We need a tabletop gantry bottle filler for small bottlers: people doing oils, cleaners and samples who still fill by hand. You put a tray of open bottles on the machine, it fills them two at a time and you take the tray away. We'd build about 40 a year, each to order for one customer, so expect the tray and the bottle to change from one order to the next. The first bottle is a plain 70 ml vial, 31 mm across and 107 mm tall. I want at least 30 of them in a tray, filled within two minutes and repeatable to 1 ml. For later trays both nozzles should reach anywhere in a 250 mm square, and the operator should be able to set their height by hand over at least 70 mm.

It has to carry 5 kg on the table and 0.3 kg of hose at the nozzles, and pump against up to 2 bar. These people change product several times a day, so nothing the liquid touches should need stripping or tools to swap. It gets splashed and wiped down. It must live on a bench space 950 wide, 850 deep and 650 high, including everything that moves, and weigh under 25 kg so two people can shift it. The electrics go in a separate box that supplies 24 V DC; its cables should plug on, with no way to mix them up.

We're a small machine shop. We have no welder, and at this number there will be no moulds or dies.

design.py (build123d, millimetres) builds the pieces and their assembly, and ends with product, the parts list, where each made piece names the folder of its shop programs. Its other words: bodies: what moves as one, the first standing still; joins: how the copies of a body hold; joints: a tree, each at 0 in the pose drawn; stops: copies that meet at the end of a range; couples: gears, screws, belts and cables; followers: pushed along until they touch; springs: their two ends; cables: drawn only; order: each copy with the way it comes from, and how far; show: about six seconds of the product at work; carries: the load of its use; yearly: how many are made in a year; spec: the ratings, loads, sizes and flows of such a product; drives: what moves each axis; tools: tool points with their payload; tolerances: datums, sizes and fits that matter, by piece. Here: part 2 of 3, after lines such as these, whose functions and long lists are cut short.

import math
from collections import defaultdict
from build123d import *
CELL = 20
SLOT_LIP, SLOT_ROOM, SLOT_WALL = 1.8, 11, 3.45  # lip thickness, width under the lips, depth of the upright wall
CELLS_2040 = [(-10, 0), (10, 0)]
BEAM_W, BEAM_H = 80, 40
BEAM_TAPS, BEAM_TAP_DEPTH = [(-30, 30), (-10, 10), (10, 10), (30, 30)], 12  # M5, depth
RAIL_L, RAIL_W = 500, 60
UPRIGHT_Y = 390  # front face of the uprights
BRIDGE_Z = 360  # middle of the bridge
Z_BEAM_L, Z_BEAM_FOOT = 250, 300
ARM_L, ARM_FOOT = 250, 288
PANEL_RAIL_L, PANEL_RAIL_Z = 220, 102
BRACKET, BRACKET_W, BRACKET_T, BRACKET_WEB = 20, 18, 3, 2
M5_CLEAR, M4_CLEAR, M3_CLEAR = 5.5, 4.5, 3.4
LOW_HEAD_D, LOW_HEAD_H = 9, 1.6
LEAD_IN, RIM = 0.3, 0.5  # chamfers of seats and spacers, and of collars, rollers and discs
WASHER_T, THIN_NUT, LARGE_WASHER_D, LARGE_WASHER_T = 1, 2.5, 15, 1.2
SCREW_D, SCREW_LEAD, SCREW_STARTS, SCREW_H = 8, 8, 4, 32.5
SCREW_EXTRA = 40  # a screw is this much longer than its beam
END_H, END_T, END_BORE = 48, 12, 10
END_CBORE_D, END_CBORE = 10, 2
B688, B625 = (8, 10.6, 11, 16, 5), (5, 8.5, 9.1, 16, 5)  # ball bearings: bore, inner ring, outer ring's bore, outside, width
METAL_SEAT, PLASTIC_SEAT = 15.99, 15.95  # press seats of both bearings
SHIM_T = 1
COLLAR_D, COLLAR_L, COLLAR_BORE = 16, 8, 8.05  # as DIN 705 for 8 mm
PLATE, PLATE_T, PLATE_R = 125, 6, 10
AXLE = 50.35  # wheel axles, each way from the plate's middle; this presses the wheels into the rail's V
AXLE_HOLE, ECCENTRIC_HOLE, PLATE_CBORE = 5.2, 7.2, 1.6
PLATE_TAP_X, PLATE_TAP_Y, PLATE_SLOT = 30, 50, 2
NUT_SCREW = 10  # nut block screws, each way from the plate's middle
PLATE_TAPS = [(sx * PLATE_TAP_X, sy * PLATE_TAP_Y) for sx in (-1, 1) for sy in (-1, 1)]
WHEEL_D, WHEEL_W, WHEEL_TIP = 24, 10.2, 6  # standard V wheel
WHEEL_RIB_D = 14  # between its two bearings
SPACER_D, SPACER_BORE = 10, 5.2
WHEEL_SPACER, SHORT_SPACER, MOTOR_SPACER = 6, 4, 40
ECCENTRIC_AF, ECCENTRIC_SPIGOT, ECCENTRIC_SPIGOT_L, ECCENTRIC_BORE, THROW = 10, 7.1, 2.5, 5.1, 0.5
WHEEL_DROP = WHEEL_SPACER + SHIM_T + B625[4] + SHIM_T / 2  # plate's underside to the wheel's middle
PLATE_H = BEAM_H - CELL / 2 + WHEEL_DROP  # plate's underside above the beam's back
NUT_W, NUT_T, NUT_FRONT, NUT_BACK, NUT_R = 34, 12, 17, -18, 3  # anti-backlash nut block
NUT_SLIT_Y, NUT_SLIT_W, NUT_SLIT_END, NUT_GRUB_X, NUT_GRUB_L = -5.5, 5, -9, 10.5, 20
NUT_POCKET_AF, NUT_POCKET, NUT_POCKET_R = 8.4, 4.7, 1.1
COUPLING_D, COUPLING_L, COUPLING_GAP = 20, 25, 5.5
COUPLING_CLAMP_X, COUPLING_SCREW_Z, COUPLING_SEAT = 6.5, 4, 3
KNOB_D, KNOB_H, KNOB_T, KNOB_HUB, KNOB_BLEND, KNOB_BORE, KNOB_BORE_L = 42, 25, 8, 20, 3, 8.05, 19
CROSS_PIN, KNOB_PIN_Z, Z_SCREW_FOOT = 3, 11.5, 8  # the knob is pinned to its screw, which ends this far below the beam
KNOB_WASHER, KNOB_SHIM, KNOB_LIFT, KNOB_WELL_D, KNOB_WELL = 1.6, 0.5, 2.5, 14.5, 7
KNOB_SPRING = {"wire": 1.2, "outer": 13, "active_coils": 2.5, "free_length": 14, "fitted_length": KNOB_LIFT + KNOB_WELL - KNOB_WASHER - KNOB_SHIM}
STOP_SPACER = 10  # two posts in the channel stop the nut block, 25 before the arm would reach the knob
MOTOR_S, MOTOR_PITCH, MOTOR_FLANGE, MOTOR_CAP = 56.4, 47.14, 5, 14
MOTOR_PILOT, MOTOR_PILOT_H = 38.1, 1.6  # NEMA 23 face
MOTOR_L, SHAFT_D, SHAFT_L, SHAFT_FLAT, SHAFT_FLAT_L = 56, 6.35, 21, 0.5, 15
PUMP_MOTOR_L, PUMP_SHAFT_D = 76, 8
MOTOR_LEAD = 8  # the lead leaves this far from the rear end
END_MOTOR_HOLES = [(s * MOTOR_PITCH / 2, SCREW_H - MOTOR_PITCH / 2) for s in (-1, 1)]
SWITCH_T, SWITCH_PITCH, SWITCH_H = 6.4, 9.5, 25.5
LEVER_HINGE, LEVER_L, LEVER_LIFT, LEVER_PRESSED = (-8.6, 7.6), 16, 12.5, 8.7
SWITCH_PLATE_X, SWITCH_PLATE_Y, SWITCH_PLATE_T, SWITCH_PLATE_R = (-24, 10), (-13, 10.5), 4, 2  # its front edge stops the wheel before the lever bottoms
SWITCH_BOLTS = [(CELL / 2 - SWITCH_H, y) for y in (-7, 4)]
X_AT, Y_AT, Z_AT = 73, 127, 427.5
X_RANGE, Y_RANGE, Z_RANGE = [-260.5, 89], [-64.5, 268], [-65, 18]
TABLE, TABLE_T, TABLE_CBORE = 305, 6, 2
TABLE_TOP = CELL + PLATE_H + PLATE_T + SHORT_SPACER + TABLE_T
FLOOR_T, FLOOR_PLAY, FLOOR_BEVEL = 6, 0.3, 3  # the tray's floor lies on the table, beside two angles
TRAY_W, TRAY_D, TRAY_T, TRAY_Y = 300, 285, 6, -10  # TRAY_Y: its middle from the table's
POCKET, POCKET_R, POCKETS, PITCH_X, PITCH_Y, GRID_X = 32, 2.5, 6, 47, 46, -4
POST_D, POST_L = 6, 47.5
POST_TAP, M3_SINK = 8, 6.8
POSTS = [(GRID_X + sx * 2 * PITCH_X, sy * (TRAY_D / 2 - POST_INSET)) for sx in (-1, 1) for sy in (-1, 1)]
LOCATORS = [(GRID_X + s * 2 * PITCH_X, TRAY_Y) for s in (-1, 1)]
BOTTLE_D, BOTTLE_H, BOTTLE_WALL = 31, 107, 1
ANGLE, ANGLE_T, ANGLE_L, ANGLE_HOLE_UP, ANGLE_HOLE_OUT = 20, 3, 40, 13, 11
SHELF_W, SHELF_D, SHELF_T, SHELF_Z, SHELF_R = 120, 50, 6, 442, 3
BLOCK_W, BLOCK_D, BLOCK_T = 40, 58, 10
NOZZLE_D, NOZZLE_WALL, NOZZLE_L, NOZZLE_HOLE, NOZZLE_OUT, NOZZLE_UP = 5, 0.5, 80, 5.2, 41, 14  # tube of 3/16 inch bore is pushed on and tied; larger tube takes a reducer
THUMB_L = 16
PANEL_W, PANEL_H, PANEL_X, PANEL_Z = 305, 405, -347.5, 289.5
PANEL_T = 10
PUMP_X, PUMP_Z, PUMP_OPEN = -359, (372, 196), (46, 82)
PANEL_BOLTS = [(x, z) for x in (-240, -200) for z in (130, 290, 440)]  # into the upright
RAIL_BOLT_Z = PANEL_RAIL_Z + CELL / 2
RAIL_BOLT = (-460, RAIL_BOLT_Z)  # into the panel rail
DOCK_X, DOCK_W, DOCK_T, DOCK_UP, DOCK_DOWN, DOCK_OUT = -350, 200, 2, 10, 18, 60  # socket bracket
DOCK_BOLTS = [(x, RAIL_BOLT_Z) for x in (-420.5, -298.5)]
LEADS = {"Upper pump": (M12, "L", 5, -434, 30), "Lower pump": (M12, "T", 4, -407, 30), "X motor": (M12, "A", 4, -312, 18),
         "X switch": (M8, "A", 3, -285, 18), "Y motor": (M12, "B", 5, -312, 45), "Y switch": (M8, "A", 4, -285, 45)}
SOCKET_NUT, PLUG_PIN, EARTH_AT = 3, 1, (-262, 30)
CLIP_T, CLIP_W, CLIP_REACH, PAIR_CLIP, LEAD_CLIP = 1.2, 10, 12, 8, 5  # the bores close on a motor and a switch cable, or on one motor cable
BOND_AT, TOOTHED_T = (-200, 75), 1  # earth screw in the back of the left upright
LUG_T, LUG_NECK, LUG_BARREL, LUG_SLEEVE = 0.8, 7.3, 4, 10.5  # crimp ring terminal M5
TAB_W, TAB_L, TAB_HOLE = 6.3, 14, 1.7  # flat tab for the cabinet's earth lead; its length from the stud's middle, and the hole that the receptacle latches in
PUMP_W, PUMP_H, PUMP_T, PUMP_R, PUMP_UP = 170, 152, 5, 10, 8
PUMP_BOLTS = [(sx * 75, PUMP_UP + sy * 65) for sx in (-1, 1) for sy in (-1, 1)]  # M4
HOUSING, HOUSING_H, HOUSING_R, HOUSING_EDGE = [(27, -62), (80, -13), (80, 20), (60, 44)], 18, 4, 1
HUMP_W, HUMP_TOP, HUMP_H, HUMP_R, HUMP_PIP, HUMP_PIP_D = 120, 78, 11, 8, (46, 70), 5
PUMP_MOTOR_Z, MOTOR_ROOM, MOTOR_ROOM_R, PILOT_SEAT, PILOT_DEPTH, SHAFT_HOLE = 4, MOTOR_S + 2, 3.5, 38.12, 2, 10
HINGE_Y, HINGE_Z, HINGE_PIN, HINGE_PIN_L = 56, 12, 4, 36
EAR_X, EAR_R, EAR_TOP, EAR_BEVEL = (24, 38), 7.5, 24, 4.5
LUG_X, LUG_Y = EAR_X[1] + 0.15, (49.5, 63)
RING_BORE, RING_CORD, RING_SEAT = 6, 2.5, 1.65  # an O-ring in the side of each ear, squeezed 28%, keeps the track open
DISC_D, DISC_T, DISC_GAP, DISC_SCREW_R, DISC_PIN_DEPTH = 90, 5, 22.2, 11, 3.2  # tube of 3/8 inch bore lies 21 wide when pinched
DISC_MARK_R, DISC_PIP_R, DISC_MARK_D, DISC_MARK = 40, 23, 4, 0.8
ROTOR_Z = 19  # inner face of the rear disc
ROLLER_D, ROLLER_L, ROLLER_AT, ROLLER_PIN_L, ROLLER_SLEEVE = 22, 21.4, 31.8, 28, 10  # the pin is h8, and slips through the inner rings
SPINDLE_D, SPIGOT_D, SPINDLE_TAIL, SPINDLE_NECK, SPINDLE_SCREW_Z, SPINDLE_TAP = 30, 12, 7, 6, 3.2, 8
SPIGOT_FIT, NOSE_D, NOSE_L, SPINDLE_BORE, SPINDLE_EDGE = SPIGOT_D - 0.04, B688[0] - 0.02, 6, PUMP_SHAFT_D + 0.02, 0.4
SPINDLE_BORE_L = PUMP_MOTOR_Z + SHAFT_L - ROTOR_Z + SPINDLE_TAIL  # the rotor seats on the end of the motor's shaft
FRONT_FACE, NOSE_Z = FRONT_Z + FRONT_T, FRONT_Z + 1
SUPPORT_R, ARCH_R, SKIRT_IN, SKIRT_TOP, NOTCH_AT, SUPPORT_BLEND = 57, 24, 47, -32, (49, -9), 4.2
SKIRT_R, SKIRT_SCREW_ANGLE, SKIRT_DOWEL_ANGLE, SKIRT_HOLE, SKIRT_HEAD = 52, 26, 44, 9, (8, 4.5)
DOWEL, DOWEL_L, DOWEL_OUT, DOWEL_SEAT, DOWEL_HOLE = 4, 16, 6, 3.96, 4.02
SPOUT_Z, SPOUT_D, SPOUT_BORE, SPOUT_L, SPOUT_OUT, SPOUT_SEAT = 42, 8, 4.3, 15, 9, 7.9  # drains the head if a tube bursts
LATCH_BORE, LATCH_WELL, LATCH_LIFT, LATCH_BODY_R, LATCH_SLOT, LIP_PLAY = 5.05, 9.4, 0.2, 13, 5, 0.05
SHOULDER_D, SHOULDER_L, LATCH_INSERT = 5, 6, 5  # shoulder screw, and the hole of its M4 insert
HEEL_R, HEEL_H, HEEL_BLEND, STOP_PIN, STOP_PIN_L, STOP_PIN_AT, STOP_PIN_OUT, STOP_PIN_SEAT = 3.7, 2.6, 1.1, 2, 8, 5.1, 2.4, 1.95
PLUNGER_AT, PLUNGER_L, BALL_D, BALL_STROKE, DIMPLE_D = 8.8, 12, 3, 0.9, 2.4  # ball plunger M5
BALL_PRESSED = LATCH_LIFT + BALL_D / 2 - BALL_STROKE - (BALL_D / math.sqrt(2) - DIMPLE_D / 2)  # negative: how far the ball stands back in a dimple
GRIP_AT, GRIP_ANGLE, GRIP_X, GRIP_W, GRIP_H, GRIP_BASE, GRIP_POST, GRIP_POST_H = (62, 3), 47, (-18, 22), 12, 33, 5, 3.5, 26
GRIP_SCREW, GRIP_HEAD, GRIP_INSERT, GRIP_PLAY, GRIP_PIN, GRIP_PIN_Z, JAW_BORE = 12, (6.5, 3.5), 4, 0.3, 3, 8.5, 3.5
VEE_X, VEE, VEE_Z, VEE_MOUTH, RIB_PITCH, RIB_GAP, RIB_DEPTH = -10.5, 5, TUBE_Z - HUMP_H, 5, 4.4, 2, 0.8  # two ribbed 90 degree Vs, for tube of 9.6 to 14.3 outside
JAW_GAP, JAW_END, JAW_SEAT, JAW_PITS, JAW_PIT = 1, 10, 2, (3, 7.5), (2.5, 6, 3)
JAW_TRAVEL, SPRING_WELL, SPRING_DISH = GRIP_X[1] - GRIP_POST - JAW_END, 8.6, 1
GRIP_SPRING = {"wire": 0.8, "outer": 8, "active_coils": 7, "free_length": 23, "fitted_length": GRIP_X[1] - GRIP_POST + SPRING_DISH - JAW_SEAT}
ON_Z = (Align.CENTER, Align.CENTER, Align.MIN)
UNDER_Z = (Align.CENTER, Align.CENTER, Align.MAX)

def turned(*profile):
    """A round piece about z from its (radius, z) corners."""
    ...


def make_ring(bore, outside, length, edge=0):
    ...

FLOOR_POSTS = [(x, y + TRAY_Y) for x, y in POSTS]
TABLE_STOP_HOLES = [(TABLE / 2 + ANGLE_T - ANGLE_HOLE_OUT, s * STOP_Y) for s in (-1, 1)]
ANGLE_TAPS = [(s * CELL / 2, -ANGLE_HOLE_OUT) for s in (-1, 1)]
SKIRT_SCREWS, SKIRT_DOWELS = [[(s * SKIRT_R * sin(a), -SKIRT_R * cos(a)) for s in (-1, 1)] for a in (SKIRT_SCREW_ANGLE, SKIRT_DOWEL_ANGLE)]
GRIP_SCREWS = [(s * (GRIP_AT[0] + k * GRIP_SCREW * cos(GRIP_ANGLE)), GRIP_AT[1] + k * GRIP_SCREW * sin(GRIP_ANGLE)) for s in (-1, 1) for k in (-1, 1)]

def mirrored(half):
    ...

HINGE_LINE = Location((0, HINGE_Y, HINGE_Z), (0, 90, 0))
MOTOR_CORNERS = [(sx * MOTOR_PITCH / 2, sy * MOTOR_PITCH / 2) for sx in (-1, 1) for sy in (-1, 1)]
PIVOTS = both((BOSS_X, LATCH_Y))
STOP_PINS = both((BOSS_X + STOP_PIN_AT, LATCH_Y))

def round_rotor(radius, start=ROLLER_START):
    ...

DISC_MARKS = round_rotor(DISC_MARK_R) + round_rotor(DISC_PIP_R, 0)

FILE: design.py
def make_rotor_disc():
    """z = 0 faces the rollers; the outer face has a pit over each one, and one between."""
    with BuildPart() as disc:
        add(make_ring(SPIGOT_D, DISC_D, DISC_T, RIM))
        with Locations(*[(x, y, DISC_T) for x, y in round_rotor(DISC_SCREW_R)]):
            CounterSinkHole(M3_CLEAR / 2, M3_SINK / 2, counter_sink_angle=90)
        with Locations(*[(x, y, DISC_T) for x, y in DISC_MARKS]):
            Hole(DISC_MARK_D / 2, DISC_MARK)
        with Locations(*round_rotor(ROLLER_AT)):
            Cylinder(B625[0] / 2, DISC_PIN_DEPTH, align=ON_Z, mode=Mode.SUBTRACT)
    return disc.part


def make_rotor_spindle():
    """z = 0 is the shoulder of the rear disc; the motor's shaft enters from below. The nose floats endways in its bearing."""
    shoulder, spigot, nose, edge = DISC_GAP + SPINDLE_NECK, SPIGOT_FIT / 2, NOSE_D / 2, SPINDLE_EDGE
    with BuildPart() as spindle:
        add(turned((0, -SPINDLE_TAIL), (spigot - edge, -SPINDLE_TAIL), (spigot, edge - SPINDLE_TAIL), (spigot, 0), (SPINDLE_D / 2, 0),
                   (SPINDLE_D / 2, DISC_GAP), (spigot, DISC_GAP), (spigot, shoulder - 2 * edge), (spigot - 2 * edge, shoulder),
                   (nose, shoulder), (nose, shoulder + NOSE_L - edge), (nose - edge, shoulder + NOSE_L), (0, shoulder + NOSE_L)))
        with Locations((0, 0, -SPINDLE_TAIL)):
            Cylinder(SPINDLE_BORE / 2, SPINDLE_BORE_L, align=ON_Z, mode=Mode.SUBTRACT)
            Cone(SPINDLE_BORE / 2 + LEAD_IN, SPINDLE_BORE / 2, LEAD_IN, align=ON_Z, mode=Mode.SUBTRACT)
        with Locations(*[(x, y, z) for x, y in round_rotor(DISC_SCREW_R) for z in (0, DISC_GAP - SPINDLE_TAP)]):
            Cylinder(3 / 2, SPINDLE_TAP, align=ON_Z, mode=Mode.SUBTRACT)
        with Locations(*round_rotor(DISC_SCREW_R)):
            Cylinder(2.5 / 2, DISC_GAP, align=ON_Z, mode=Mode.SUBTRACT)
        with Locations(Location((0, SPINDLE_D / 2, SPINDLE_SCREW_Z), (-90, 0, 0))):
            Hole(4 / 2, SPINDLE_D / 2)
    return spindle.part


def make_roller():
    floor = ROLLER_SLEEVE / 2
    half = [(ROLLER_D / 2, ROLLER_L / 2 - RIM), (ROLLER_D / 2 - RIM, ROLLER_L / 2), (PLASTIC_SEAT / 2 + LEAD_IN, ROLLER_L / 2),
            (PLASTIC_SEAT / 2, ROLLER_L / 2 - LEAD_IN), (PLASTIC_SEAT / 2, floor), (WHEEL_RIB_D / 2, floor)]
    return turned(*half, *[(r, -z) for r, z in reversed(half)])


# ======================================================================== bought parts

def make_screw(d, length, head, key, socket):
    """head: its (radius, z) corners from the bearing face up; key: across the flats of the socket."""
    top, tip = head[-1][1], 0.12 * d
    with BuildPart() as screw:
        add(turned((0, -length), (d / 2 - tip, -length), (d / 2, tip - length), *head, (0, top)))
        if key:
            with BuildSketch(Plane.XY.offset(top)):
                RegularPolygon(key / 2, 6, major_radius=False)
            extrude(amount=-socket, mode=Mode.SUBTRACT)
    return screw.part


def make_low_screw(length):
    r = LOW_HEAD_D / 2
    return make_screw(5, length, [(2.5, 0), (r, 0), (r, LOW_HEAD_H - 0.3), (r - 0.3, LOW_HEAD_H)], 3, 2)


def make_button_screw(d, length):
    return make_screw(d, length, [(d / 2, 0), (0.95 * d, 0), (0.95 * d, 0.08 * d), (0.86 * d, 0.22 * d), (0.39 * d, 0.55 * d)], 0.63 * d, 0.35 * d)


def make_cap_screw(d, length, head):
    return make_screw(d, length, [(d / 2, 0), (head / 2, 0), (head / 2, 0.9 * d), (head / 2 - 0.08 * d, d)], 0.8 * d, 0.55 * d)


def make_countersunk_screw():
    return make_screw(3, 12, [(1.5, -1.86), (3.36, 0)], 2, 1.3)


def make_set_screw(d, length):
    return make_screw(d, length, [(d / 2, 0)], d / 2, 0.39 * length)


def make_shoulder_screw():
    """The shoulder stands on z = 0, and its M4 thread points down."""
    r, top = SHOULDER_D / 2, SHOULDER_L + 4
    with BuildPart() as screw:
        add(turned((0, -8), (1.6, -8), (2, -7.6), (2, -2), (1.5, -2), (1.5, 0), (r, 0), (r, SHOULDER_L), (4.5, SHOULDER_L), (4.5, top - 0.4), (4.1, top), (0, top)))
        with BuildSketch(Plane.XY.offset(top)):
            RegularPolygon(2.5 / 2, 6, major_radius=False)
        extrude(amount=-2, mode=Mode.SUBTRACT)
    return screw.part


def make_thumb_screw():
    return make_screw(4, THUMB_L, [(2, 0), (3.5, 0), (3.5, 4)], 0, 0)


def make_thumb_cap():
    with BuildPart() as cap:
        with BuildSketch():
            Circle(6.3)
            with PolarLocations(6.5, 16):
                Circle(0.6, mode=Mode.SUBTRACT)
        extrude(amount=5.5)
        Cylinder(3.5, 4, align=ON_Z, mode=Mode.SUBTRACT)
    return cap.part


def make_nut(d, flats, height, collar=0):
    with BuildPart() as nut:
        with BuildSketch():
            RegularPolygon(flats / 2, 6, major_radius=False)
        extrude(amount=height)
        if collar:
            with Locations((0, 0, height)):
                Cone(0.47 * flats, 0.4 * flats, collar, align=ON_Z)
        Hole(d / 2)
    return nut.part


def make_slot_nut():
    """Its shoulders lie on z = 0, under the lips; the slot runs along x."""
    with BuildPart() as nut:
        with BuildSketch(Plane.YZ):
            Polygon(*mirrored([(4, -3.1), (5, -2.1), (5, 0), (2.9, 0), (2.9, 1.3)]), align=None)
        extrude(amount=2.9, both=True)
        Hole(5 / 2)
    return nut.part


def make_pin(d, length):
    with BuildPart() as pin:
        Cylinder(d / 2, length, align=ON_Z)
        chamfer(pin.edges().filter_by(GeomType.CIRCLE), 0.1 * d)
    return pin.part


def make_grooved_pin():
    """The three grooves of its outer half raise ribs that bite in the lug; the plain half is the pivot."""
    with BuildPart() as pin:
        add(make_pin(HINGE_PIN, HINGE_PIN_L))
        with BuildSketch(Plane.XY.offset(HINGE_PIN_L)):
            with PolarLocations(HINGE_PIN / 2, 3):
                Circle(0.25)
        extrude(amount=-HINGE_PIN_L / 2, mode=Mode.SUBTRACT)
    return pin.part


def make_earth_lug():
    """The ring lies on z = 0, and the wire leaves along x."""
    with BuildPart() as lug:
        with BuildSketch():
            Circle(9.5 / 2)
            Rectangle(LUG_NECK - 0.2, 0.85 * LUG_BARREL, align=(Align.MIN, Align.CENTER))
            Circle(5.3 / 2, mode=Mode.SUBTRACT)
        extrude(amount=LUG_T)
        with BuildSketch(Plane.YZ.offset(LUG_NECK - LUG_T)):
            with Locations((0, LUG_BARREL / 2)):
                Circle(LUG_BARREL / 2)
                Circle(LUG_BARREL / 2 - LUG_T, mode=Mode.SUBTRACT)
        extrude(amount=4.8)
    return lug.part


def make_earth_sleeve():
    with BuildPart() as sleeve:
        with BuildSketch(Plane.YZ.offset(LUG_NECK)):
            with Locations((0, LUG_BARREL / 2)):
                Circle(4.9 / 2)
                Circle(LUG_BARREL / 2 + 0.03, mode=Mode.SUBTRACT)
        extrude(amount=LUG_SLEEVE)
    return sleeve.part


def make_earth_tab():
    """The ring lies on z = 0, and the blade points along x."""
    with BuildPart() as tab:
        with BuildSketch():
            Circle(9.5 / 2)
            Rectangle(TAB_L, TAB_W, align=(Align.MIN, Align.CENTER))
            Circle(5.3 / 2, mode=Mode.SUBTRACT)
            with Locations((TAB_L - 4, 0)):
                Circle(TAB_HOLE / 2, mode=Mode.SUBTRACT)
        extrude(amount=LUG_T)
    return tab.part


def make_toothed_washer():
    with BuildPart() as washer:
        with BuildSketch():
            Circle(10 / 2)
            Circle(5.3 / 2, mode=Mode.SUBTRACT)
            with PolarLocations(10 / 2, 10):
                Rectangle(2.4, 0.8, mode=Mode.SUBTRACT)
        extrude(amount=TOOTHED_T)
    return washer.part


def make_spring_pin(d, length):
    with BuildPart() as pin:
        add(make_ring(0.6 * d, d, length, 0.1 * d))
        Box(0.12 * d, d, length, align=(Align.CENTER, Align.MAX, Align.MIN), mode=Mode.SUBTRACT)
    return pin.part


def make_plunger_body():
    """Its nose lies on z = 0, and the ball stands out above."""
    room = BALL_D / 2 + 0.05
    with BuildPart() as body:
        add(turned((0, -PLUNGER_L), (2.1, -PLUNGER_L), (2.5, 0.4 - PLUNGER_L), (2.5, -0.4), (2.1, 0), (1.46, 0), (1.46, -0.18), (room, -0.18),
                   (room, -0.6 * PLUNGER_L), (0, -0.6 * PLUNGER_L)))
        with Locations((0, 0, -PLUNGER_L)):
            Box(5, 0.8, 0.9, align=ON_Z, mode=Mode.SUBTRACT)
    return body.part


def make_plunger_ball():
    with BuildPart() as ball:
        with Locations((0, 0, BALL_STROKE - BALL_D / 2)):
            Sphere(BALL_D / 2)
    return ball.part


def make_friction_ring():
    with BuildPart() as ring:
        Torus((RING_BORE + RING_CORD) / 2, RING_CORD / 2)
    return ring.part


def make_insert(d, length):
    return turned((d / 2, 0), (d / 2, -length), (d / 2 + 0.5, -length), (d / 2 + 0.5, 0))


def make_inner_ring(bearing):
    return make_ring(bearing[0], bearing[1], bearing[4])


def make_outer_ring(bearing):
    return make_ring(bearing[2], bearing[3], bearing[4], 0.3)


def make_lead_screw(beam):
    return make_pin(SCREW_D, beam + SCREW_EXTRA)


def make_z_lead_screw():
    with BuildPart() as screw:
        add(make_lead_screw(Z_BEAM_L))
        with Locations(Location((0, 0, Z_SCREW_FOOT + Z_BEAM_L + END_T + KNOB_LIFT + KNOB_PIN_Z), (0, 90, 0))):
            Cylinder(CROSS_PIN / 2, SCREW_D, mode=Mode.SUBTRACT)
    return screw.part


COUPLING_ENDS = [(COUPLING_SCREW_Z, SCREW_D / 2), (COUPLING_L - COUPLING_SCREW_Z, SHAFT_D / 2 - SHAFT_FLAT)]


def make_coupling():
    """Bored for the screw below and the motor above; each hub has a clamp screw and a set screw."""
    with BuildPart() as coupling:
        Cylinder(COUPLING_D / 2, COUPLING_L, align=ON_Z)
        Hole(SHAFT_D / 2)
        Cylinder(SCREW_D / 2, COUPLING_L - 8.5, align=ON_Z, mode=Mode.SUBTRACT)
        for k in range(4):  # the slits that let it flex
            with Locations(Location((0, 0, COUPLING_L / 2 + (k - 1.5) * 2.4), (0, 0, 180 * k)) * Pos(4.5, 0)):
                Box(COUPLING_D, COUPLING_D, 0.6, mode=Mode.SUBTRACT)
        for z, _ in COUPLING_ENDS:
            with Locations((COUPLING_D / 4, 0, z)):
                Box(COUPLING_D / 2, 0.8, 2 * COUPLING_SCREW_Z, mode=Mode.SUBTRACT)
            with Locations(Location((COUPLING_CLAMP_X, 0, z), (90, 0, 0))):
                Cylinder(2.5 / 2, COUPLING_D, mode=Mode.SUBTRACT)
                Cylinder(2.8 / 2, COUPLING_D, align=ON_Z, mode=Mode.SUBTRACT)
                with Locations((0, 0, COUPLING_SEAT)):
                    Cylinder(4.8 / 2, COUPLING_D, align=ON_Z, mode=Mode.SUBTRACT)
            with Locations(Location((0, COUPLING_D / 2, z), (-90, 0, 0))):
                Hole(4 / 2, COUPLING_D / 2)
    return coupling.part


def motor_section(reliefs):
    with BuildSketch() as section:
        Rectangle(MOTOR_S, MOTOR_S)
        chamfer(section.vertices(), 4 if reliefs else 2)
        with PolarLocations(MOTOR_PITCH / math.sqrt(2), 4, start_angle=45):
            Circle(4.8 if reliefs else 5.1 / 2, mode=Mode.SUBTRACT)
            if reliefs:
                Rectangle(MOTOR_S, 9.6, align=(Align.MIN, Align.CENTER), mode=Mode.SUBTRACT)
    return section.sketch


def make_motor_flange(shaft_d):
    section = motor_section(False)
    with BuildPart() as flange:
        extrude(section, amount=MOTOR_FLANGE, dir=(0, 0, -1))
        Cylinder(MOTOR_PILOT / 2, MOTOR_PILOT_H, align=ON_Z)
        Hole(shaft_d / 2 + 0.1)
    return flange.part


def make_motor_stator(length, shaft_d):
    section = Plane.XY.offset(-MOTOR_FLANGE) * motor_section(True)
    with BuildPart() as stator:
        extrude(section, amount=length - MOTOR_FLANGE, dir=(0, 0, -1))
        with BuildSketch(Plane.XY.offset(MOTOR_CAP - length)):  # seam of the rear cap
            Rectangle(MOTOR_S, MOTOR_S)
            Rectangle(MOTOR_S - 0.6, MOTOR_S - 0.6, mode=Mode.SUBTRACT)
        extrude(amount=0.4, mode=Mode.SUBTRACT)
        with Locations((0, -MOTOR_S / 2, MOTOR_LEAD - length)):  # grommet of the leads
            Box(10, 6, 8)
        with Locations((0, 0, -MOTOR_FLANGE)):
            Hole(shaft_d / 2 + 0.1, length - MOTOR_FLANGE - 4)
    return stator.part


def make_motor_shaft(length, d):
    with BuildPart() as shaft:
        with Locations((0, 0, SHAFT_L)):
            Cylinder(d / 2, SHAFT_L + length - 4.2, align=UNDER_Z)
        chamfer(shaft.edges().sort_by(Axis.Z)[-1], 0.4)
        with Locations((0, d / 2 - SHAFT_FLAT, SHAFT_L)):
            Box(d, d, SHAFT_FLAT_L, align=(Align.CENTER, Align.MIN, Align.MAX), mode=Mode.SUBTRACT)
    return shaft.part


def make_switch_case():
    with BuildPart() as case:
        with BuildSketch():
            with Locations((0, 2.1)):
                RectangleRounded(19.8, 10, 0.4)
            with Locations(LEVER_HINGE):
                Circle(1.2)
            with GridLocations(SWITCH_PITCH, 0, 2, 1):
                Circle(2.35 / 2, mode=Mode.SUBTRACT)
        extrude(amount=SWITCH_T)
        with Locations((*LEVER_HINGE, SWITCH_T / 2)):
            Cylinder(0.65, 3.7, mode=Mode.SUBTRACT)
            with Locations((1, 0.6)):
                Box(2, 2, 3.7, mode=Mode.SUBTRACT)
    return case.part


def make_switch_lever():
    with BuildPart() as lever:
        with Locations(Location((*LEVER_HINGE, SWITCH_T / 2), (0, 0, LEVER_LIFT))):
            Cylinder(0.6, 3.6)
            Box(LEVER_L, 0.3, 3.6, align=(Align.MIN, Align.CENTER, Align.CENTER))
    return lever.part


def make_switch_terminals():
    with BuildPart() as tabs:
        with Locations(*[(x, -6.1, SWITCH_T / 2) for x in (-8, 0.8, 8)]):
            Box(0.5, 6.4, 3.2)
    return tabs.part


def make_socket(lead):
    """A sealed feed-through, with its hexagon under z = 0. The lead's plug screws in from above, and the cabinet's goes on below."""
    (d, neck, _, flats, above, below, nose, _, _), _, pins, _, _ = LEADS[lead]
    with BuildPart() as socket:
        add(turned((0, -below), (d / 2, -below), (d / 2, 0), (neck / 2, 0), (neck / 2, above), (d / 2, above), (d / 2, above - nose - 1),
                   (0.33 * d, above - nose - 1), (0.33 * d, above - 1), (0, above - 1)))
        with BuildSketch():
            RegularPolygon(flats / 2, 6, major_radius=False)
        extrude(amount=-SOCKET_NUT)
        with BuildSketch(Plane.XY.offset(above)):  # contacts and keyway
            with PolarLocations(0.18 * d, pins, start_angle=180 / pins):
                Circle(PLUG_PIN / 2)
            with Locations((0.33 * d, 0)):
                Rectangle(0.14 * d, 0.14 * d)
        extrude(amount=-nose, mode=Mode.SUBTRACT)
    return socket.part


def make_plug_nose(lead):
    """It seats on z = 0."""
    (d, _, _, _, _, _, nose, grip, _), _, pins, _, _ = LEADS[lead]
    with BuildPart() as plug:
        add(turned((0, 0), (0.35 * d, 0), (0.35 * d, -nose), (d / 2, -nose), (d / 2, 0), (grip / 2, 0), (grip / 2, nose),
                   (0.22 * grip, nose), (0.34 * grip, 1.5 * nose), (0, 1.5 * nose)))
        with BuildSketch():
            with PolarLocations(0.18 * d, pins, start_angle=180 / pins):
                Circle(PLUG_PIN / 2)
            with Locations((0.33 * d, 0)):
                Rectangle(0.1 * d, 0.1 * d)
        extrude(amount=1 - nose)
    return plug.part


def make_plug_body(lead):
    """Moulded over the lead and the flared tail of the nose."""
    *_, nose, grip, length = LEADS[lead][0]
    top = length - nose
    return turned((0, 1.5 * nose), (0.34 * grip, 1.5 * nose), (0.22 * grip, nose), (0.45 * grip, nose), (0.45 * grip, 0.65 * top), (0.27 * grip, top), (0, top))


def make_cable_clip(bore, hole):
    """P-clip: the screw stands at the origin, and the cable runs along y."""
    outside = bore / 2 + CLIP_T
    with BuildPart() as clip:
        with BuildSketch(Plane.XZ):
            with Locations((CLIP_REACH, outside)):
                Circle(outside)
            Polygon((-CLIP_W / 2, 0), (CLIP_REACH, 0), (CLIP_REACH, 2 * CLIP_T), (-CLIP_W / 2, 2 * CLIP_T), align=None)
            with Locations((CLIP_REACH, outside)):
                Circle(bore / 2, mode=Mode.SUBTRACT)
        extrude(amount=CLIP_W / 2, both=True)
        Hole(hole / 2)
    return clip.part


def make_bottle():
    r = BOTTLE_D / 2
    return turned((0, 0), (r - 1, 0), (r, 1), (r, BOTTLE_H), (r - BOTTLE_WALL, BOTTLE_H), (r - BOTTLE_WALL, 2), (0, 2))


# ======================================================================== where every copy goes, and in what order

PLACES, BODIES, SLOT_NUTS = defaultdict(list), defaultdict(list), defaultdict(list)
RAILS, GROUPS, JOINS, JOINTS, COUPLES, FOLLOWERS, STOPS, DRIVES, SPRINGS = {}, [], [], [], [], [], [], [], []
X, Y, Z = Vector(1, 0, 0), Vector(0, 1, 0), Vector(0, 0, 1)
FLIP = Rot(0, 180, 0)
RADIAL = Rot(-90, 0, 0)  # turns z to +y, for set screws
SIDES = {-1: "left", 1: "right"}


def at(origin, z=Z, x=X):
    return Plane(origin=origin, x_dir=x, z_dir=z).location


def point(place, *local):
    return [round(v, 3) for v in (place * Pos(*local or (0, 0, 0))).position]


def way(place, local=Z):
    return [round(v, 6) for v in (place * Pos(local)).position - place.position]


def copy_of(piece, place, body):
    PLACES[piece].append(place)
    BODIES[body].append(name := f"{piece}-{len(PLACES[piece])}")
    return name


def where(copy):
    piece, _, number = copy.rpartition("-")
    return PLACES[piece][int(number) - 1]


def put(copies, toward, travel):
    return {"put": [copies] if isinstance(copies, str) else list(copies), "from": list(toward), "travel": travel}


def fit(piece, places, body, travel=20, side=Z):
    """One step: copies of a piece that come in along their own axis."""
    return put([copy_of(piece, place, body) for place in places], way(places[0], side), travel)


def group(name, first, steps):
    GROUPS.append({"group": name, "steps": [{"put": [first] if isinstance(first, str) else first}, *steps]})
    return "@" + name


def low(length):
    return f"Low screw M5x{length}"


def rail(piece, name, place, length, body="frame"):
    """A rail comes to the assembly with its slot nuts slid in."""
    RAILS[name] = (copy_of(piece, place, body), way(place), length)
    return "@" + name


def bolt(name, face, along, grip, body="frame", length=8):
    """A screw through grip mm into a slot nut; face lies on the rail over its slot, with z outward."""
    SLOT_NUTS[name].append(copy_of("Slot nut", at(point(face, 0, 0, -SLOT_LIP), way(face), along), body))
    return fit(low(length), [face * Pos(0, 0, grip)], body, length + 3)


def bolt_on_washer(name, face, along, grip, length):
    return [fit("Washer M5", [face * Pos(0, 0, grip)], "frame"), bolt(name, face, along, grip + WASHER_T, length=length)]


def bracket(corner, first, second, on, against, body="frame"):
    """A corner bracket: the leg along `first` lies on one rail, the leg along `second` against the other. None stands for a tapped plate."""
    place = at(corner, second, first)
    steps = [fit("Corner bracket", [place], body, 25, (X + Z).normalized())]
    for name, face in ((on, place * Pos(CELL / 2, 0)), (against, place * at((0, 0, CELL / 2), X, Z))):
        steps.append(bolt(name, face, RAILS[name][1], BRACKET_T, body) if name else fit(low(8), [face * Pos(0, 0, BRACKET_T)], body, 11))
    return steps


def bearing(size, place, inner_body, outer_body):
    return [copy_of(f"Bearing {size} inner ring", place, inner_body), copy_of(f"Bearing {size} outer ring", place, outer_body)]


def hinge(name, on, place, **more):
    JOINTS.append({"name": name, "type": "hinge", "on": on, "moves": name, "at": point(place), "axis": way(place), **more})


def motor(place, shaft_body, lead_turn=0, kind="Motor"):
    return [copy_of(f"{kind} flange", place, "frame"), copy_of(f"{kind} stator", place * Rot(0, 0, lead_turn), "frame"), copy_of(f"{kind} shaft", place, shaft_body)]


def pressed(step, into):
    JOINS.extend([copy, into, "press"] for copy in step["put"])
    return step


def coil(piece, place, spring, first, second):
    """A coil spring that presses from the first body on the second."""
    SPRINGS.append({"copy": (name := copy_of(piece, place, second)), "from": [first, point(place)], "to": [second, point(place, 0, 0, spring["fitted_length"])]})
    return name


def carriage(name, beam, plate, body):
    """A plate with its four wheels and its nut block. Gives the group, the nut block and the wheels."""
    seat, under, steps, wheels = PLATE_T - PLATE_CBORE, -Z, [], []
    for k, (x, y) in enumerate([(sx * AXLE, sy * AXLE) for sx in (-1, 1) for sy in (-1, 1)], 1):
        axle, turns = plate * Pos(x, y + THROW * (x > 0)), f"{name} wheel {k}"
        middle = axle * Pos(0, 0, -WHEEL_DROP)
        wheel = copy_of("V wheel", middle, turns)
        upper, lower = [bearing(625, middle * Pos(0, 0, z), body, turns) for z in (SHIM_T / 2, -SHIM_T / 2 - B625[4])]
        made_up = group(turns, wheel, [put(upper, way(plate), 10), fit("Axle shim", [middle * Pos(0, 0, -SHIM_T / 2)], body, 10, under), put(lower, way(plate, under), 10)])
        JOINS.extend([ring[1], wheel, "press"] for ring in (upper, lower))
        steps += [fit("Eccentric" if x > 0 else "Wheel spacer", [plate * Pos(x, y, -WHEEL_SPACER)], body, 30, under),
                  fit(low(30), [axle * Pos(0, 0, seat)], body, 35),
                  fit("Axle shim", [axle * Pos(0, 0, -WHEEL_SPACER - SHIM_T)], body, 30, under),
                  put(made_up, way(plate, under), 30),
                  fit("Lock nut M5", [middle * Pos(0, 0, -SHIM_T / 2 - B625[4]) * FLIP], body)]
        hinge(turns, body, middle)
        # the wheels drive nothing: they are idle guides that the eccentrics press into the slots
        COUPLES.append({"follows": turns, "drive": name, "between": [wheel, beam], "friction": True})
        wheels.append(wheel)
    block = plate * Pos(0, 0, SCREW_H - PLATE_H)
    pair = [Pos(s * NUT_SCREW, NUT_SCREW) for s in (-1, 1)]
    grub = block * at((NUT_GRUB_X, NUT_SLIT_Y + NUT_SLIT_W / 2, 0), -Y)
    nut = copy_of("Nut block", block, body)
    steps += [fit("Short spacer", [plate * p * Pos(0, 0, -SHORT_SPACER) for p in pair], body, 30, under),
              put(nut, way(plate, under), 30),
              fit("Lock nut M5", [block * p * Pos(0, 0, NUT_POCKET - NUT_T / 2) * FLIP * Rot(0, 0, 30) for p in pair], body),
              fit(low(25), [plate * p * Pos(0, 0, seat) for p in pair], body, 30),
              fit("Backlash screw", [grub * Pos(0, 0, NUT_GRUB_L)], body, 70),
              fit("Thin nut M5", [grub * Pos(0, 0, NUT_SLIT_Y + NUT_SLIT_W / 2 - NUT_BACK)], body, 70)]
    return group(f"{name} carriage", copy_of("Carriage plate", plate, body), steps), nut, wheels


def plate_on(axis, along):
    return axis * at((0, PLATE_H, along), Y, -X)


def screw_axis(name, axis, length, along, stroke, on, body, screw_piece, foot, **more):
    """Carriage, lead screw, collars, bearings and end plates of one beam. Gives the steps, the screw, its nut and the wheels."""
    turns, ahead, back = f"{name} screw", way(axis), way(axis, -Z)
    rolled, nut, wheels = carriage(name, RAILS[f"{name} beam"][0], plate_on(axis, along), body)
    screw = copy_of(screw_piece, axis * Pos(0, SCREW_H, -foot), turns)
    steps = [put(rolled, back, along + PLATE), put(screw, ahead, length + SCREW_EXTRA)]
    for end, face in (("near", axis * FLIP), ("far", axis * Pos(0, 0, length))):
        line = face * Pos(0, SCREW_H)
        collar = line * Pos(0, 0, -SHIM_T - COLLAR_L)
        plate, rings = copy_of("End plate", face, on), bearing(688, line, turns, on)
        JOINS.append([rings[1], plate, "press"])
        steps += [fit("Lock collar", [collar], turns, 50), fit("Screw shim", [line * Pos(0, 0, -SHIM_T)], turns, 50),
                  put(group(f"{name} {end} end", plate, [put(rings, way(face, -Z), 10)]), way(face), 50),
                  fit(low(20), [face * Pos(x, y, END_T - END_CBORE) for x, y in BEAM_TAPS], on, 25),
                  fit("Collar screw, thread lock", [collar * Pos(0, SCREW_D / 2 + 4, COLLAR_L / 2) * RADIAL], turns)]
    STOPS.append({"joint": name, "at": stroke[0], "between": [f"Carriage plate-{len(PLACES['Carriage plate'])}", f"End plate-{len(PLACES['End plate']) - 1}"]})
    JOINTS.append({"name": name, "type": "slide", "on": on, "moves": body, "at": point(axis, 0, BEAM_H - CELL / 2, along), "axis": ahead, "range": stroke, **more})
    return steps, screw, nut, wheels


def motor_axis(name, axis, along, stroke, body, switch_side):
    """A screw axis with its coupling, stepper and home switch."""
    steps, screw, nut, wheels = screw_axis(name, axis, RAIL_L, along, stroke, "frame", body, "Lead screw", END_T)
    turns, outer = f"{name} screw", axis * Pos(0, 0, RAIL_L + END_T)
    hub = outer * Pos(0, SCREW_H, COUPLING_GAP)
    coupling = copy_of("Coupling", hub, turns)
    stepper = motor(outer * Pos(0, SCREW_H, MOTOR_SPACER) * FLIP, turns)
    steps += [put(coupling, way(axis), 30),
              fit("Motor spacer", [outer * Pos(x, y) for x, y in END_MOTOR_HOLES], "frame", 50),
              put(stepper, way(axis), 40),
              fit(low(55), [outer * Pos(x, y, MOTOR_SPACER + MOTOR_FLANGE) for x, y in END_MOTOR_HOLES], "frame", 110),
              fit("Coupling screw, thread lock", [hub * Pos(0, r + 6, z) * RADIAL for z, r in COUPLING_ENDS], turns, 25),
              fit("Clamp screw", [hub * at((COUPLING_CLAMP_X, -COUPLING_SEAT, z), -Y) for z, _ in COUPLING_ENDS], turns, 30)]
    JOINS.extend([[coupling, screw, "clamp"], [coupling, stepper[2], "clamp"]])
    hinge(turns, "frame", hub)
    COUPLES.append({"follows": turns, "drive": name, "ratio": -360 / SCREW_LEAD, "starts": SCREW_STARTS, "between": [screw, nut]})
    DRIVES.append({"joint": name, "by": stepper[1:], "rated": 115, "peak": 250, "speed": 133, "brake": False})

    # the leading wheel presses the home switch at the end of the stroke
    wheel = wheels[1 if switch_side > 0 else 3]
    reach = along + stroke[1] + AXLE + THROW * (switch_side < 0) + WHEEL_D / 2
    stack = lambda out: axis * at((switch_side * (BEAM_W / 2 + out), SWITCH_H, reach + LEVER_PRESSED), -X, Y)
    plate = stack(SWITCH_PLATE_T if switch_side > 0 else 0)
    case = stack(SWITCH_PLATE_T + (SWITCH_T if switch_side > 0 else 0))
    outward = lambda place, x, y, z: at(point(place, x, y, z), way(axis, switch_side * X), way(axis))
    switch = [copy_of("Home switch case", case, "frame"), copy_of("Home switch terminals", case, "frame"), copy_of("Home switch lever", case, f"{name} switch")]
    stop = copy_of("Switch plate", plate, "frame")
    STOPS.append({"joint": name, "at": stroke[1], "between": [wheel, stop]})
    steps += [put(stop, way(axis, switch_side * X), 20),
              *[step for hole in SWITCH_BOLTS for step in bolt_on_washer(f"{name} beam", outward(stack(0), *hole, 0), way(axis), SWITCH_PLATE_T, 10)],
              put(switch, way(axis, switch_side * X), 20),
              fit("Switch screw", [outward(stack(SWITCH_PLATE_T + SWITCH_T), s * SWITCH_PITCH / 2, 0, 0) for s in (-1, 1)], "frame")]
    hinge(f"{name} switch", "frame", case * Pos(*LEVER_HINGE, SWITCH_T / 2) * FLIP, range=[0, 10.5])
    FOLLOWERS.append({"joint": f"{name} switch", "between": [switch[2], wheel], "toward": -1})
    return steps, where(stepper[1]), case


def rotor(name, base):
    """The spindle with its discs and rollers, as a group."""
    turns, front, rear = f"{name} rotor", way(base), way(base, -Z)
    low_face, high_face = base * Pos(0, 0, ROTOR_Z), base * Pos(0, 0, ROTOR_Z + DISC_GAP)
    spindle = copy_of("Rotor spindle", low_face, turns)
    disc_steps = lambda face: [fit("Rotor disc", [face], turns), fit("Disc screw, thread lock", [face * Pos(x, y, DISC_T) for x, y in round_rotor(DISC_SCREW_R)], turns)]
    steps, half = disc_steps(low_face * FLIP), ROLLER_SLEEVE / 2
    for k, (x, y) in enumerate(round_rotor(ROLLER_AT), 1):
        middle, rolls = low_face * Pos(x, y, DISC_GAP / 2), f"{name} roller {k}"
        roller = copy_of("Roller", middle, rolls)
        upper, lower = [bearing(625, middle * Pos(0, 0, z), turns, rolls) for z in (half, -half - B625[4])]
        JOINS.extend([ring[1], roller, "press"] for ring in (upper, lower))
        made_up = group(rolls, roller, [put(lower, rear, 10), fit("Roller sleeve", [middle * Pos(0, 0, -half)], turns), put(upper, front, 10)])
        steps += [fit("Roller pin", [middle * Pos(0, 0, -ROLLER_PIN_L / 2)], turns, 40), fit("Axle shim", [middle * Pos(0, 0, -half - B625[4] - SHIM_T)], turns, 40),
                  put(made_up, front, 40), fit("Axle shim", [middle * Pos(0, 0, half + B625[4])], turns)]
        hinge(rolls, turns, middle)  # the loaded tube rolls it; without a tube it turns freely
    hinge(turns, "frame", low_face)
    return group(turns, spindle, steps + disc_steps(high_face))

def tube_grip(name, place):
    """A grip with its sprung jaw, as a group."""
    grip, jaw, along = copy_of("Tube grip", place, "frame"), copy_of("Grip jaw", place, name), Rot(0, 90, 0)
    spring = coil("Grip spring", place * Pos(JAW_SEAT, 0, VEE_Z) * along, GRIP_SPRING, name, "frame")
    JOINTS.append({"name": name, "type": "slide", "on": "frame", "moves": name, "at": point(place, 0, 0, GRIP_PIN_Z), "axis": way(place, X), "range": [0, JAW_TRAVEL]})
    STOPS.extend({"joint": name, "at": end, "between": [jaw, grip]} for end in (0, JAW_TRAVEL))
    return group(name, grip, [pressed(fit("Insert M3", [place * Pos(s * GRIP_SCREW, 0) * FLIP for s in SIDES], "frame"), grip),
                              put(group(f"{name} with spring", jaw, [put(spring, way(place, X), 20)]), way(place), 40),
                              pressed(fit("Grip pin", [place * Pos(GRIP_X[0], 0, GRIP_PIN_Z) * along], "frame", 45), grip)])


def latch(name, pivot, inward, support, stop_pin):
    """The steps that screw a latch, with its ball plunger, on the support."""
    button, nose, ball_body = copy_of("Latch", pivot * Pos(0, 0, LATCH_LIFT), name), pivot * Pos(0, -PLUNGER_AT, LATCH_LIFT) * FLIP, f"{name} ball"
    plunger = [copy_of("Ball plunger, thread lock", nose, name), ball := copy_of("Plunger ball", nose * Pos(0, 0, BALL_PRESSED), ball_body)]
    hinge(name, "frame", pivot * inward, range=[0, 180], holds_by=[ball, support])
    STOPS.extend({"joint": name, "at": end, "between": [button, stop_pin]} for end in (0, 180))
    JOINTS.append({"name": ball_body, "type": "slide", "on": name, "moves": ball_body, "at": point(nose), "axis": way(pivot),
                   "range": [round(BALL_PRESSED, 2), round(BALL_PRESSED + BALL_STROKE, 2)]})
    FOLLOWERS.append({"joint": ball_body, "between": [ball, support], "toward": -1})
    return [put(group(name, button, [put(plunger, way(pivot), 15)]), way(pivot), 20), fit("Latch screw, thread lock", [pivot], "frame", 25)]


def pump(name, base, opened):
    """A pump head with its stepper. Gives the group, the steps that hang its track once it is bolted down, and the stator."""
    turns, track, front, rear = f"{name} rotor", f"{name} track", way(base), way(base, -Z)
    body, support = copy_of("Pump body", base, "frame"), copy_of("Front support", base, "frame")
    on_face = lambda places, z: [base * Pos(x, y, z) for x, y in places]
    from_behind = lambda places, z: [place * FLIP for place in on_face(places, z)]
    stepper, wheel = motor(base * Pos(0, 0, PUMP_MOTOR_Z), turns, -90, "Pump motor"), rotor(name, base)
    DRIVES.append({"joint": turns, "by": stepper[1:], "rated": 0.95, "peak": 1.5, "speed": 3000, "brake": False})

    nose = bearing(688, base * Pos(0, 0, NOSE_Z), turns, "frame")
    JOINS.append([nose[1], support, "press"])
    # all brass inserts are knurled and pressed in hot
    steps = [put(nose, rear, 15), pressed(fit("Insert M4", from_behind(SKIRT_SCREWS, HOUSING_H), "frame"), support),
             pressed(fit("Insert M4", pivots := on_face(PIVOTS, FRONT_FACE), "frame"), support),
             stop_pins := pressed(fit("Stop pin", on_face(STOP_PINS, FRONT_FACE + STOP_PIN_OUT - STOP_PIN_L), "frame"), support),
             pressed(fit("Drain spout", [base * at((0, SPOUT_L - SPOUT_OUT - SUPPORT_R, SPOUT_Z), -Y)], "frame"), support)]
    for side, pivot, inward, stop_pin in zip(SIDES.values(), pivots, (Pos(), FLIP), stop_pins["put"]):
        steps += latch(f"{name} {side} latch", pivot, inward, support, stop_pin)
    nose_piece = group(f"{name} support", support, steps)

    line = base * HINGE_LINE * FLIP  # about -x, so that a positive turn opens the track
    lid, ends = copy_of("Track", base * Pos(0, HINGE_Y, HINGE_Z) * Rot(-opened, 0, 0) * Pos(0, -HINGE_Y, -HINGE_Z), track), [line, line * FLIP]
    rings = [fit("Friction ring", [end * Pos(0, 0, (EAR_X[1] - RING_SEAT + LUG_X) / 2)], track, 10) for end in ends]
    pins = [pressed(fit("Hinge pin", [end * Pos(0, 0, HUMP_W / 2 - HINGE_PIN_L)], "frame", 70), body) for end in ends]
    hinge(track, "frame", line, range=[-opened, 90 - opened], holds_by=[*rings[0]["put"], body])
    STOPS.extend([{"joint": track, "at": -opened, "between": [lid, support]}, {"joint": track, "at": 90 - opened, "between": [lid, body]}])

    grips = [tube_grip(f"{name} {side} jaw", base * Pos(s * GRIP_AT[0], GRIP_AT[1], HUMP_H) * Rot(0, 0, 90 + s * (GRIP_ANGLE - 90))) for s, side in SIDES.items()]
    head = group(name, body, [
        pressed(fit("Insert M5", from_behind(MOTOR_CORNERS, PUMP_MOTOR_Z), "frame"), body),
        pressed(fit("Support dowel", on_face(SKIRT_DOWELS, HOUSING_H + DOWEL_OUT - DOWEL_L), "frame"), body),
        put(stepper, rear, 40), fit(low(10), from_behind(MOTOR_CORNERS, PUMP_MOTOR_Z - MOTOR_FLANGE), "frame", 90), put(wheel, front, 50),
        fit("Rotor screw, thread lock", [base * Pos(0, PUMP_SHAFT_D / 2 - SHAFT_FLAT + 10, ROTOR_Z + SPINDLE_SCREW_Z) * RADIAL], turns, 80),
        *[put(grip, front, 50) for grip in grips], fit("Grip screw", from_behind(GRIP_SCREWS, GRIP_HEAD[1]), "frame", 40),
        put(nose_piece, front, 50), fit("Support screw", from_behind(SKIRT_SCREWS, SKIRT_HEAD[1]), "frame", 40)])
    return head, [put(group(track, lid, rings), front, 70), *pins], where(stepper[1])


# ---- base and uprights
HALF, EDGE = RAIL_L / 2, CELL / 2
STEPS = [{"put": [rail("Frame rail", "front rail", at((-HALF, RAIL_W / 2, EDGE), X, Y), RAIL_L)]}]
for s, side in SIDES.items():
    STEPS.append(put(rail("Frame rail", f"{side} rail", at((s * (HALF + EDGE), 0, RAIL_W / 2), Y, Z), RAIL_L), s * X, 40))
    for y in (EDGE, RAIL_W - EDGE):
        STEPS += bracket((s * HALF, y, CELL), -s * X, Z, "front rail", f"{side} rail")
STEPS.append(put(rail("Frame rail", "rear rail", at((-HALF, UPRIGHT_Y - RAIL_W / 2, EDGE), X, Y), RAIL_L), Z, 80))
UPRIGHT_SLOTS = (HALF - EDGE, HALF - RAIL_W + EDGE)
for s, side in SIDES.items():
    STEPS.append(put(rail("Left upright" if s < 0 else "Frame rail", f"{side} upright", at((s * (HALF - RAIL_W / 2), UPRIGHT_Y + EDGE, 0)), RAIL_L), Z, 80))
    for x in UPRIGHT_SLOTS:
        STEPS += bracket((s * x, UPRIGHT_Y, CELL), -Y, Z, "rear rail", f"{side} upright")
    STEPS += bracket((s * HALF, UPRIGHT_Y + EDGE, RAIL_W), s * X, Z, f"{side} rail", f"{side} upright")
    STEPS += bracket((s * HALF, UPRIGHT_Y - RAIL_W + EDGE, CELL), -s * X, Z, "rear rail", f"{side} rail")

# the heads of the panel rail's two end screws slide down the upright's outer slot, and are tightened through the upright
PANEL_RAIL = at((-HALF - PANEL_RAIL_L, UPRIGHT_Y + EDGE, PANEL_RAIL_Z), X, Z)
end_screws = fit(low(10), [PANEL_RAIL * Pos(x, y, PANEL_RAIL_L + SLOT_LIP) for x, y in CELLS_2040], "frame")
STEPS.append(put(group("panel rail with screws", rail("Panel rail", "panel rail", PANEL_RAIL, PANEL_RAIL_L), [end_screws]), Z, RAIL_L - PANEL_RAIL_Z + 2 * CELL))

# ---- Y axis
Y_AXIS = at((0, 0, CELL), Y, -X)
STEPS.append(put(rail("Axis beam", "y beam", Y_AXIS, RAIL_L), Z, 60))
for s in SIDES:
    STEPS += bracket((s * BEAM_W / 2, EDGE, CELL), s * X, Z, "front rail", "y beam")
    STEPS += bracket((s * BEAM_W / 2, UPRIGHT_Y - RAIL_W / 2, CELL), s * X, Z, "rear rail", "y beam")
y_steps, Y_MOTOR, Y_SWITCH = motor_axis("y", Y_AXIS, Y_AT, Y_RANGE, "table", -1)
STEPS += y_steps

# ---- table and tray
TABLE_AT = Pos(0, Y_AT, TABLE_TOP - TABLE_T)
STEPS += [fit("Short spacer", [TABLE_AT * Pos(x, y, -SHORT_SPACER) for x, y in PLATE_TAPS], "table"),
          put(group("table", table := copy_of("Table", TABLE_AT, "table"), [
              fit("Locator", [TABLE_AT * Pos(x, y, TABLE_T) for x, y in LOCATORS], "table"),
              fit("Large washer", [TABLE_AT * Pos(x, y) * FLIP for x, y in LOCATORS], "table"),
              fit("Bright screw M5x8", [TABLE_AT * Pos(x, y, -LARGE_WASHER_T) * FLIP for x, y in LOCATORS], "table"),
              fit("Table angle", [TABLE_AT * Pos(TABLE / 2 + ANGLE_T, y, -ANGLE_T) * Rot(0, 0, -90) for _, y in TABLE_STOP_HOLES], "table", 30, Y),
              fit("Table screw", [TABLE_AT * Pos(x, y, TABLE_T - TABLE_CBORE) for x, y in TABLE_STOP_HOLES], "table"),
              fit("Lock nut M5", [TABLE_AT * Pos(x, y, -ANGLE_T) * FLIP for x, y in TABLE_STOP_HOLES], "table")]), Z, 30),
          fit("Table screw", [TABLE_AT * Pos(x, y, TABLE_T - TABLE_CBORE) for x, y in PLATE_TAPS], "table", 25)]
FLOOR_AT, TRAY_AT = Pos(0, Y_AT, TABLE_TOP), Pos(0, Y_AT + TRAY_Y, TABLE_TOP + FLOOR_T + POST_L)
tray = group("tray", floor := copy_of("Tray floor", FLOOR_AT, "table"), [
    fit("Tray post", [FLOOR_AT * Pos(x, y, FLOOR_T) for x, y in FLOOR_POSTS], "table"), fit("Floor screw", [FLOOR_AT * Pos(x, y) * FLIP for x, y in FLOOR_POSTS], "table"),
    fit("Tray", [TRAY_AT], "table"), fit("Tray screw", [TRAY_AT * Pos(x, y, TRAY_T) for x, y in POSTS], "table")])
COLUMNS = [GRID_X + (k - (POCKETS - 1) / 2) * PITCH_X for k in range(POCKETS)]
bottles = [copy_of("Bottle", FLOOR_AT * Pos(x, TRAY_Y + (POCKETS - 1) / 2 * PITCH_Y, FLOOR_T), "table") for x in COLUMNS[-2:]]
JOINS.extend([[floor, table, "rests"], *[[bottle, floor, "rests"] for bottle in bottles]])

# ---- bridge and X axis
X_AXIS = at((-HALF, UPRIGHT_Y, BRIDGE_Z), X, Z)
STEPS.append(put(rail("Axis beam", "x beam", X_AXIS, RAIL_L), -Y, 60))
for s, side in SIDES.items():
    for x in UPRIGHT_SLOTS:
        STEPS += bracket((s * x, UPRIGHT_Y, BRIDGE_Z - BEAM_W / 2), -Y, -Z, "x beam", f"{side} upright")
    STEPS += bracket((s * (HALF - RAIL_W), UPRIGHT_Y, BRIDGE_Z + BEAM_W / 2 - EDGE), -s * X, Y, "x beam", f"{side} upright")
x_steps, X_MOTOR, X_SWITCH = motor_axis("x", X_AXIS, HALF + X_AT, X_RANGE, "carriage", 1)
STEPS += x_steps

# ---- Z axis, set by hand
X_FACE = UPRIGHT_Y - PLATE_H - PLATE_T
Z_AXIS = at((X_AT, X_FACE, Z_BEAM_FOOT), Z, -X)
STEPS.append(put(rail("Z beam", "z beam", Z_AXIS, Z_BEAM_L, "carriage"), -Y, 60))
for s in SIDES:
    for z in (-PLATE_TAP_X, PLATE_TAP_X):
        STEPS += bracket((X_AT + s * BEAM_W / 2, X_FACE, BRIDGE_Z + z), s * X, -Y, None, "z beam", "carriage")
for s in SIDES:
    seat = Z_AXIS * at((s * EDGE, CELL, Z_AT - Z_BEAM_FOOT + Z_RANGE[1] + NUT_FRONT + SPACER_D / 2), Y)
    STEPS += [fit("Large washer", [seat], "carriage", 40), z_stop := fit("Stop spacer", [seat * Pos(0, 0, LARGE_WASHER_T)], "carriage", 40),
              bolt("z beam", seat, Z, LARGE_WASHER_T + STOP_SPACER, "carriage", 16)]
# the nozzles can go all the way down wherever no bottle stands under them
z_steps, z_screw, z_nut, _ = screw_axis("z", Z_AXIS, Z_BEAM_L, Z_AT - Z_BEAM_FOOT, Z_RANGE, "carriage", "nozzle slide", "Z lead screw", Z_SCREW_FOOT, after={"y": 2 * PITCH_Y})
Z_TOP = Z_AXIS * Pos(0, SCREW_H, Z_BEAM_L + END_T)
KNOB = Z_TOP * Pos(0, 0, KNOB_LIFT)
STEPS += z_steps + [brake := fit("Knob washer", [Z_TOP], "carriage", 30), shim := fit("Knob shim", [Z_TOP * Pos(0, 0, KNOB_WASHER)], "z screw", 30),
                    put(coil("Knob spring", Z_TOP * Pos(0, 0, KNOB_WASHER + KNOB_SHIM), KNOB_SPRING, "z screw", "z screw"), Z, 30),
                    knob := fit("Knob", [KNOB], "z screw", 30),
                    pressed(pressed(fit("Knob pin", [KNOB * at((-KNOB_HUB / 2, 0, KNOB_PIN_Z), X, Y)], "z screw", 30), z_screw), *knob["put"])]
hinge("z screw", "carriage", Z_TOP, range=[-360 * mm / SCREW_LEAD for mm in reversed(Z_RANGE)], after={"y": 2 * PITCH_Y}, holds_by=brake["put"] + shim["put"])
COUPLES.append({"follows": "z", "drive": "z screw", "ratio": -SCREW_LEAD / 360, "starts": SCREW_STARTS, "between": [z_nut, z_screw]})
STOPS.append({"joint": "z", "at": Z_RANGE[1], "between": [z_nut, *z_stop["put"]]})

# ---- drop arm, shelf, nozzle bar and nozzles
Z_FACE = X_FACE - PLATE_H - PLATE_T
HEAD_Y, SLIDE = Z_FACE - CELL, "nozzle slide"
STEPS.append(put(rail("Head rail", "drop arm", at((X_AT, Z_FACE - EDGE, ARM_FOOT)), ARM_L, SLIDE), -Y, 40))
for s in SIDES:
    for z in (-PLATE_TAP_Y, PLATE_TAP_Y):
        STEPS += bracket((X_AT + s * CELL, Z_FACE, Z_AT + z), s * X, -Y, None, "drop arm", SLIDE)
STEPS.append(put(rail("Head rail", "nozzle bar", at((X_AT - ARM_L / 2, Z_FACE - EDGE, ARM_FOOT - CELL), X, Z), ARM_L, SLIDE), -Y, 40))
for s in SIDES:
    STEPS += bracket((X_AT + s * CELL, Z_FACE - EDGE, ARM_FOOT), s * X, Z, "nozzle bar", "drop arm", SLIDE)


def hung(piece, place, name):
    """A copy or a group under a double angle on the front of a rail."""
    return [fit("Double angle", [place], SLIDE, 30, -Y),
            *[bolt(name, place * at((x, 0, ANGLE_HOLE_UP), -Y), RAILS[name][1], ANGLE_T, SLIDE) for x, _ in ANGLE_TAPS],
            put(piece, -Y, 70),
            fit("Bright screw M5x8", [place * Pos(x, y, ANGLE_T) for x, y in ANGLE_TAPS], SLIDE, 12)]


SHELF_AT = Pos(X_AT, HEAD_Y, SHELF_Z)
shelf = copy_of("Shelf", SHELF_AT, SLIDE)
STEPS += hung(group("shelf", shelf, [pressed(fit("Insert M5", [SHELF_AT * Pos(x, y) for x, y in ANGLE_TAPS], SLIDE), shelf)]), SHELF_AT, "drop arm")
STEPS += [put(tray, Z, 30), put(bottles, Z, 80)]  # the nozzles come last, over the bottles
HOLDER_Z = ARM_FOOT - EDGE - ANGLE_HOLE_UP  # in the bar's upper slot, so that the bar meets the bottles before the blocks do
for x in COLUMNS[-2:]:
    holder = Pos(x, HEAD_Y, HOLDER_Z)
    thumb = holder * at((0, -NOZZLE_OUT - NOZZLE_D / 2 - THUMB_L, -BLOCK_T / 2), -Y)
    STEPS += hung(copy_of("Nozzle block", holder, SLIDE), holder, "nozzle bar")
    STEPS += [fit("Nozzle", [holder * Pos(0, -NOZZLE_OUT, NOZZLE_UP - NOZZLE_L)], SLIDE, NOZZLE_L),
              put(thumb_screw := [copy_of("Thumb screw", thumb, SLIDE), copy_of("Thumb screw cap", thumb, SLIDE)], -Y, 25)]
    JOINS.append([*thumb_screw, "press"])

# ---- pump panel
PANEL_Y = UPRIGHT_Y + CELL
BEHIND = lambda x, z, y=PANEL_Y: at((x, y, z), Y, -X)
panel_steps, PUMP_MOTORS = [], []
for name, z, opened in zip(("upper pump", "lower pump"), PUMP_Z, PUMP_OPEN):
    base = at((PUMP_X, PANEL_Y, z), -Y)
    unit, track_steps, stator = pump(name, base, opened)
    PUMP_MOTORS.append(stator)
    nuts = [base * Pos(x, y, -PANEL_T) * FLIP for x, y in PUMP_BOLTS]
    panel_steps += [put(unit, -Y, 100), fit("Pump bolt", [base * Pos(x, y, PUMP_T) for x, y in PUMP_BOLTS], "frame", 90)]
    if name == "lower pump":  # one of its nuts holds a clip for the upper pump's cable
        PUMP_CLIP, nuts[1] = nuts[1], nuts[1] * Pos(0, 0, 2 * CLIP_T)
        panel_steps.append(fit("Lead clip", [PUMP_CLIP], "frame"))
    panel_steps += [fit("Lock nut M4", nuts, "frame"), *track_steps]
STEPS.append(put(group("panel", copy_of("Pump panel", at((PANEL_X, PANEL_Y + PANEL_T, PANEL_Z), -Y), "frame"), panel_steps), -X, 330))
STEPS += [step for x, z in PANEL_BOLTS for step in bolt_on_washer("left upright", BEHIND(x, z), Z, PANEL_T, 16)]
STEPS += bolt_on_washer("panel rail", BEHIND(*RAIL_BOLT), X, PANEL_T, 16)

# ---- sockets for the leads and the control cabinet's cables, and cable clips
DOCK = Pos(DOCK_X, PANEL_Y + PANEL_T, RAIL_BOLT_Z - DOCK_DOWN)
dock_steps, PLUGS = [], {}
for lead, (size, _, _, x, y) in LEADS.items():
    seat = DOCK * Pos(x - DOCK_X, y)
    dock_steps += [fit(f"{lead} socket", [seat], "frame", 20, -Z), fit(f"Socket nut M{size[1]}", [seat * Pos(0, 0, DOCK_T)], "frame")]
    PLUGS[lead] = seat * Pos(0, 0, size[4])
EARTH = DOCK * Pos(EARTH_AT[0] - DOCK_X, EARTH_AT[1], DOCK_T)
dock_steps += [fit("Earth stud", [EARTH * Pos(0, 0, -DOCK_T) * FLIP], "frame"), fit("Toothed washer", [EARTH], "frame"),
               fit("Thin nut M5", [EARTH * Pos(0, 0, TOOTHED_T)], "frame")]
STEPS.append(put(group("sockets", copy_of("Socket bracket", DOCK, "frame"), dock_steps), Y, 60))
STEPS += [step for x, z in DOCK_BOLTS for step in bolt_on_washer("panel rail", BEHIND(x, z), X, PANEL_T + DOCK_T, 18)]

BOND = BEHIND(*BOND_AT)
EARTH_LUGS = [EARTH * Pos(0, 0, TOOTHED_T + THIN_NUT), BOND * Pos(0, 0, TOOTHED_T)]
EARTH_TAB = EARTH_LUGS[0] * Pos(0, 0, LUG_T + THIN_NUT) * Rot(0, 0, 90)  # points to the rear
STEPS += [fit("Toothed washer", [BOND], "frame"), *[put([copy_of(part, lug, "frame") for part in ("Earth lug", "Earth lug sleeve")], way(lug), 20) for lug in EARTH_LUGS],
          fit("Thin nut M5", [EARTH_LUGS[0] * Pos(0, 0, LUG_T)], "frame"),
          fit("Earth tab", [EARTH_TAB], "frame"), fit("Thin nut M5", [EARTH_TAB * Pos(0, 0, LUG_T)], "frame"),
          *bolt_on_washer("left upright", BOND, Z, TOOTHED_T + LUG_T, 8)]
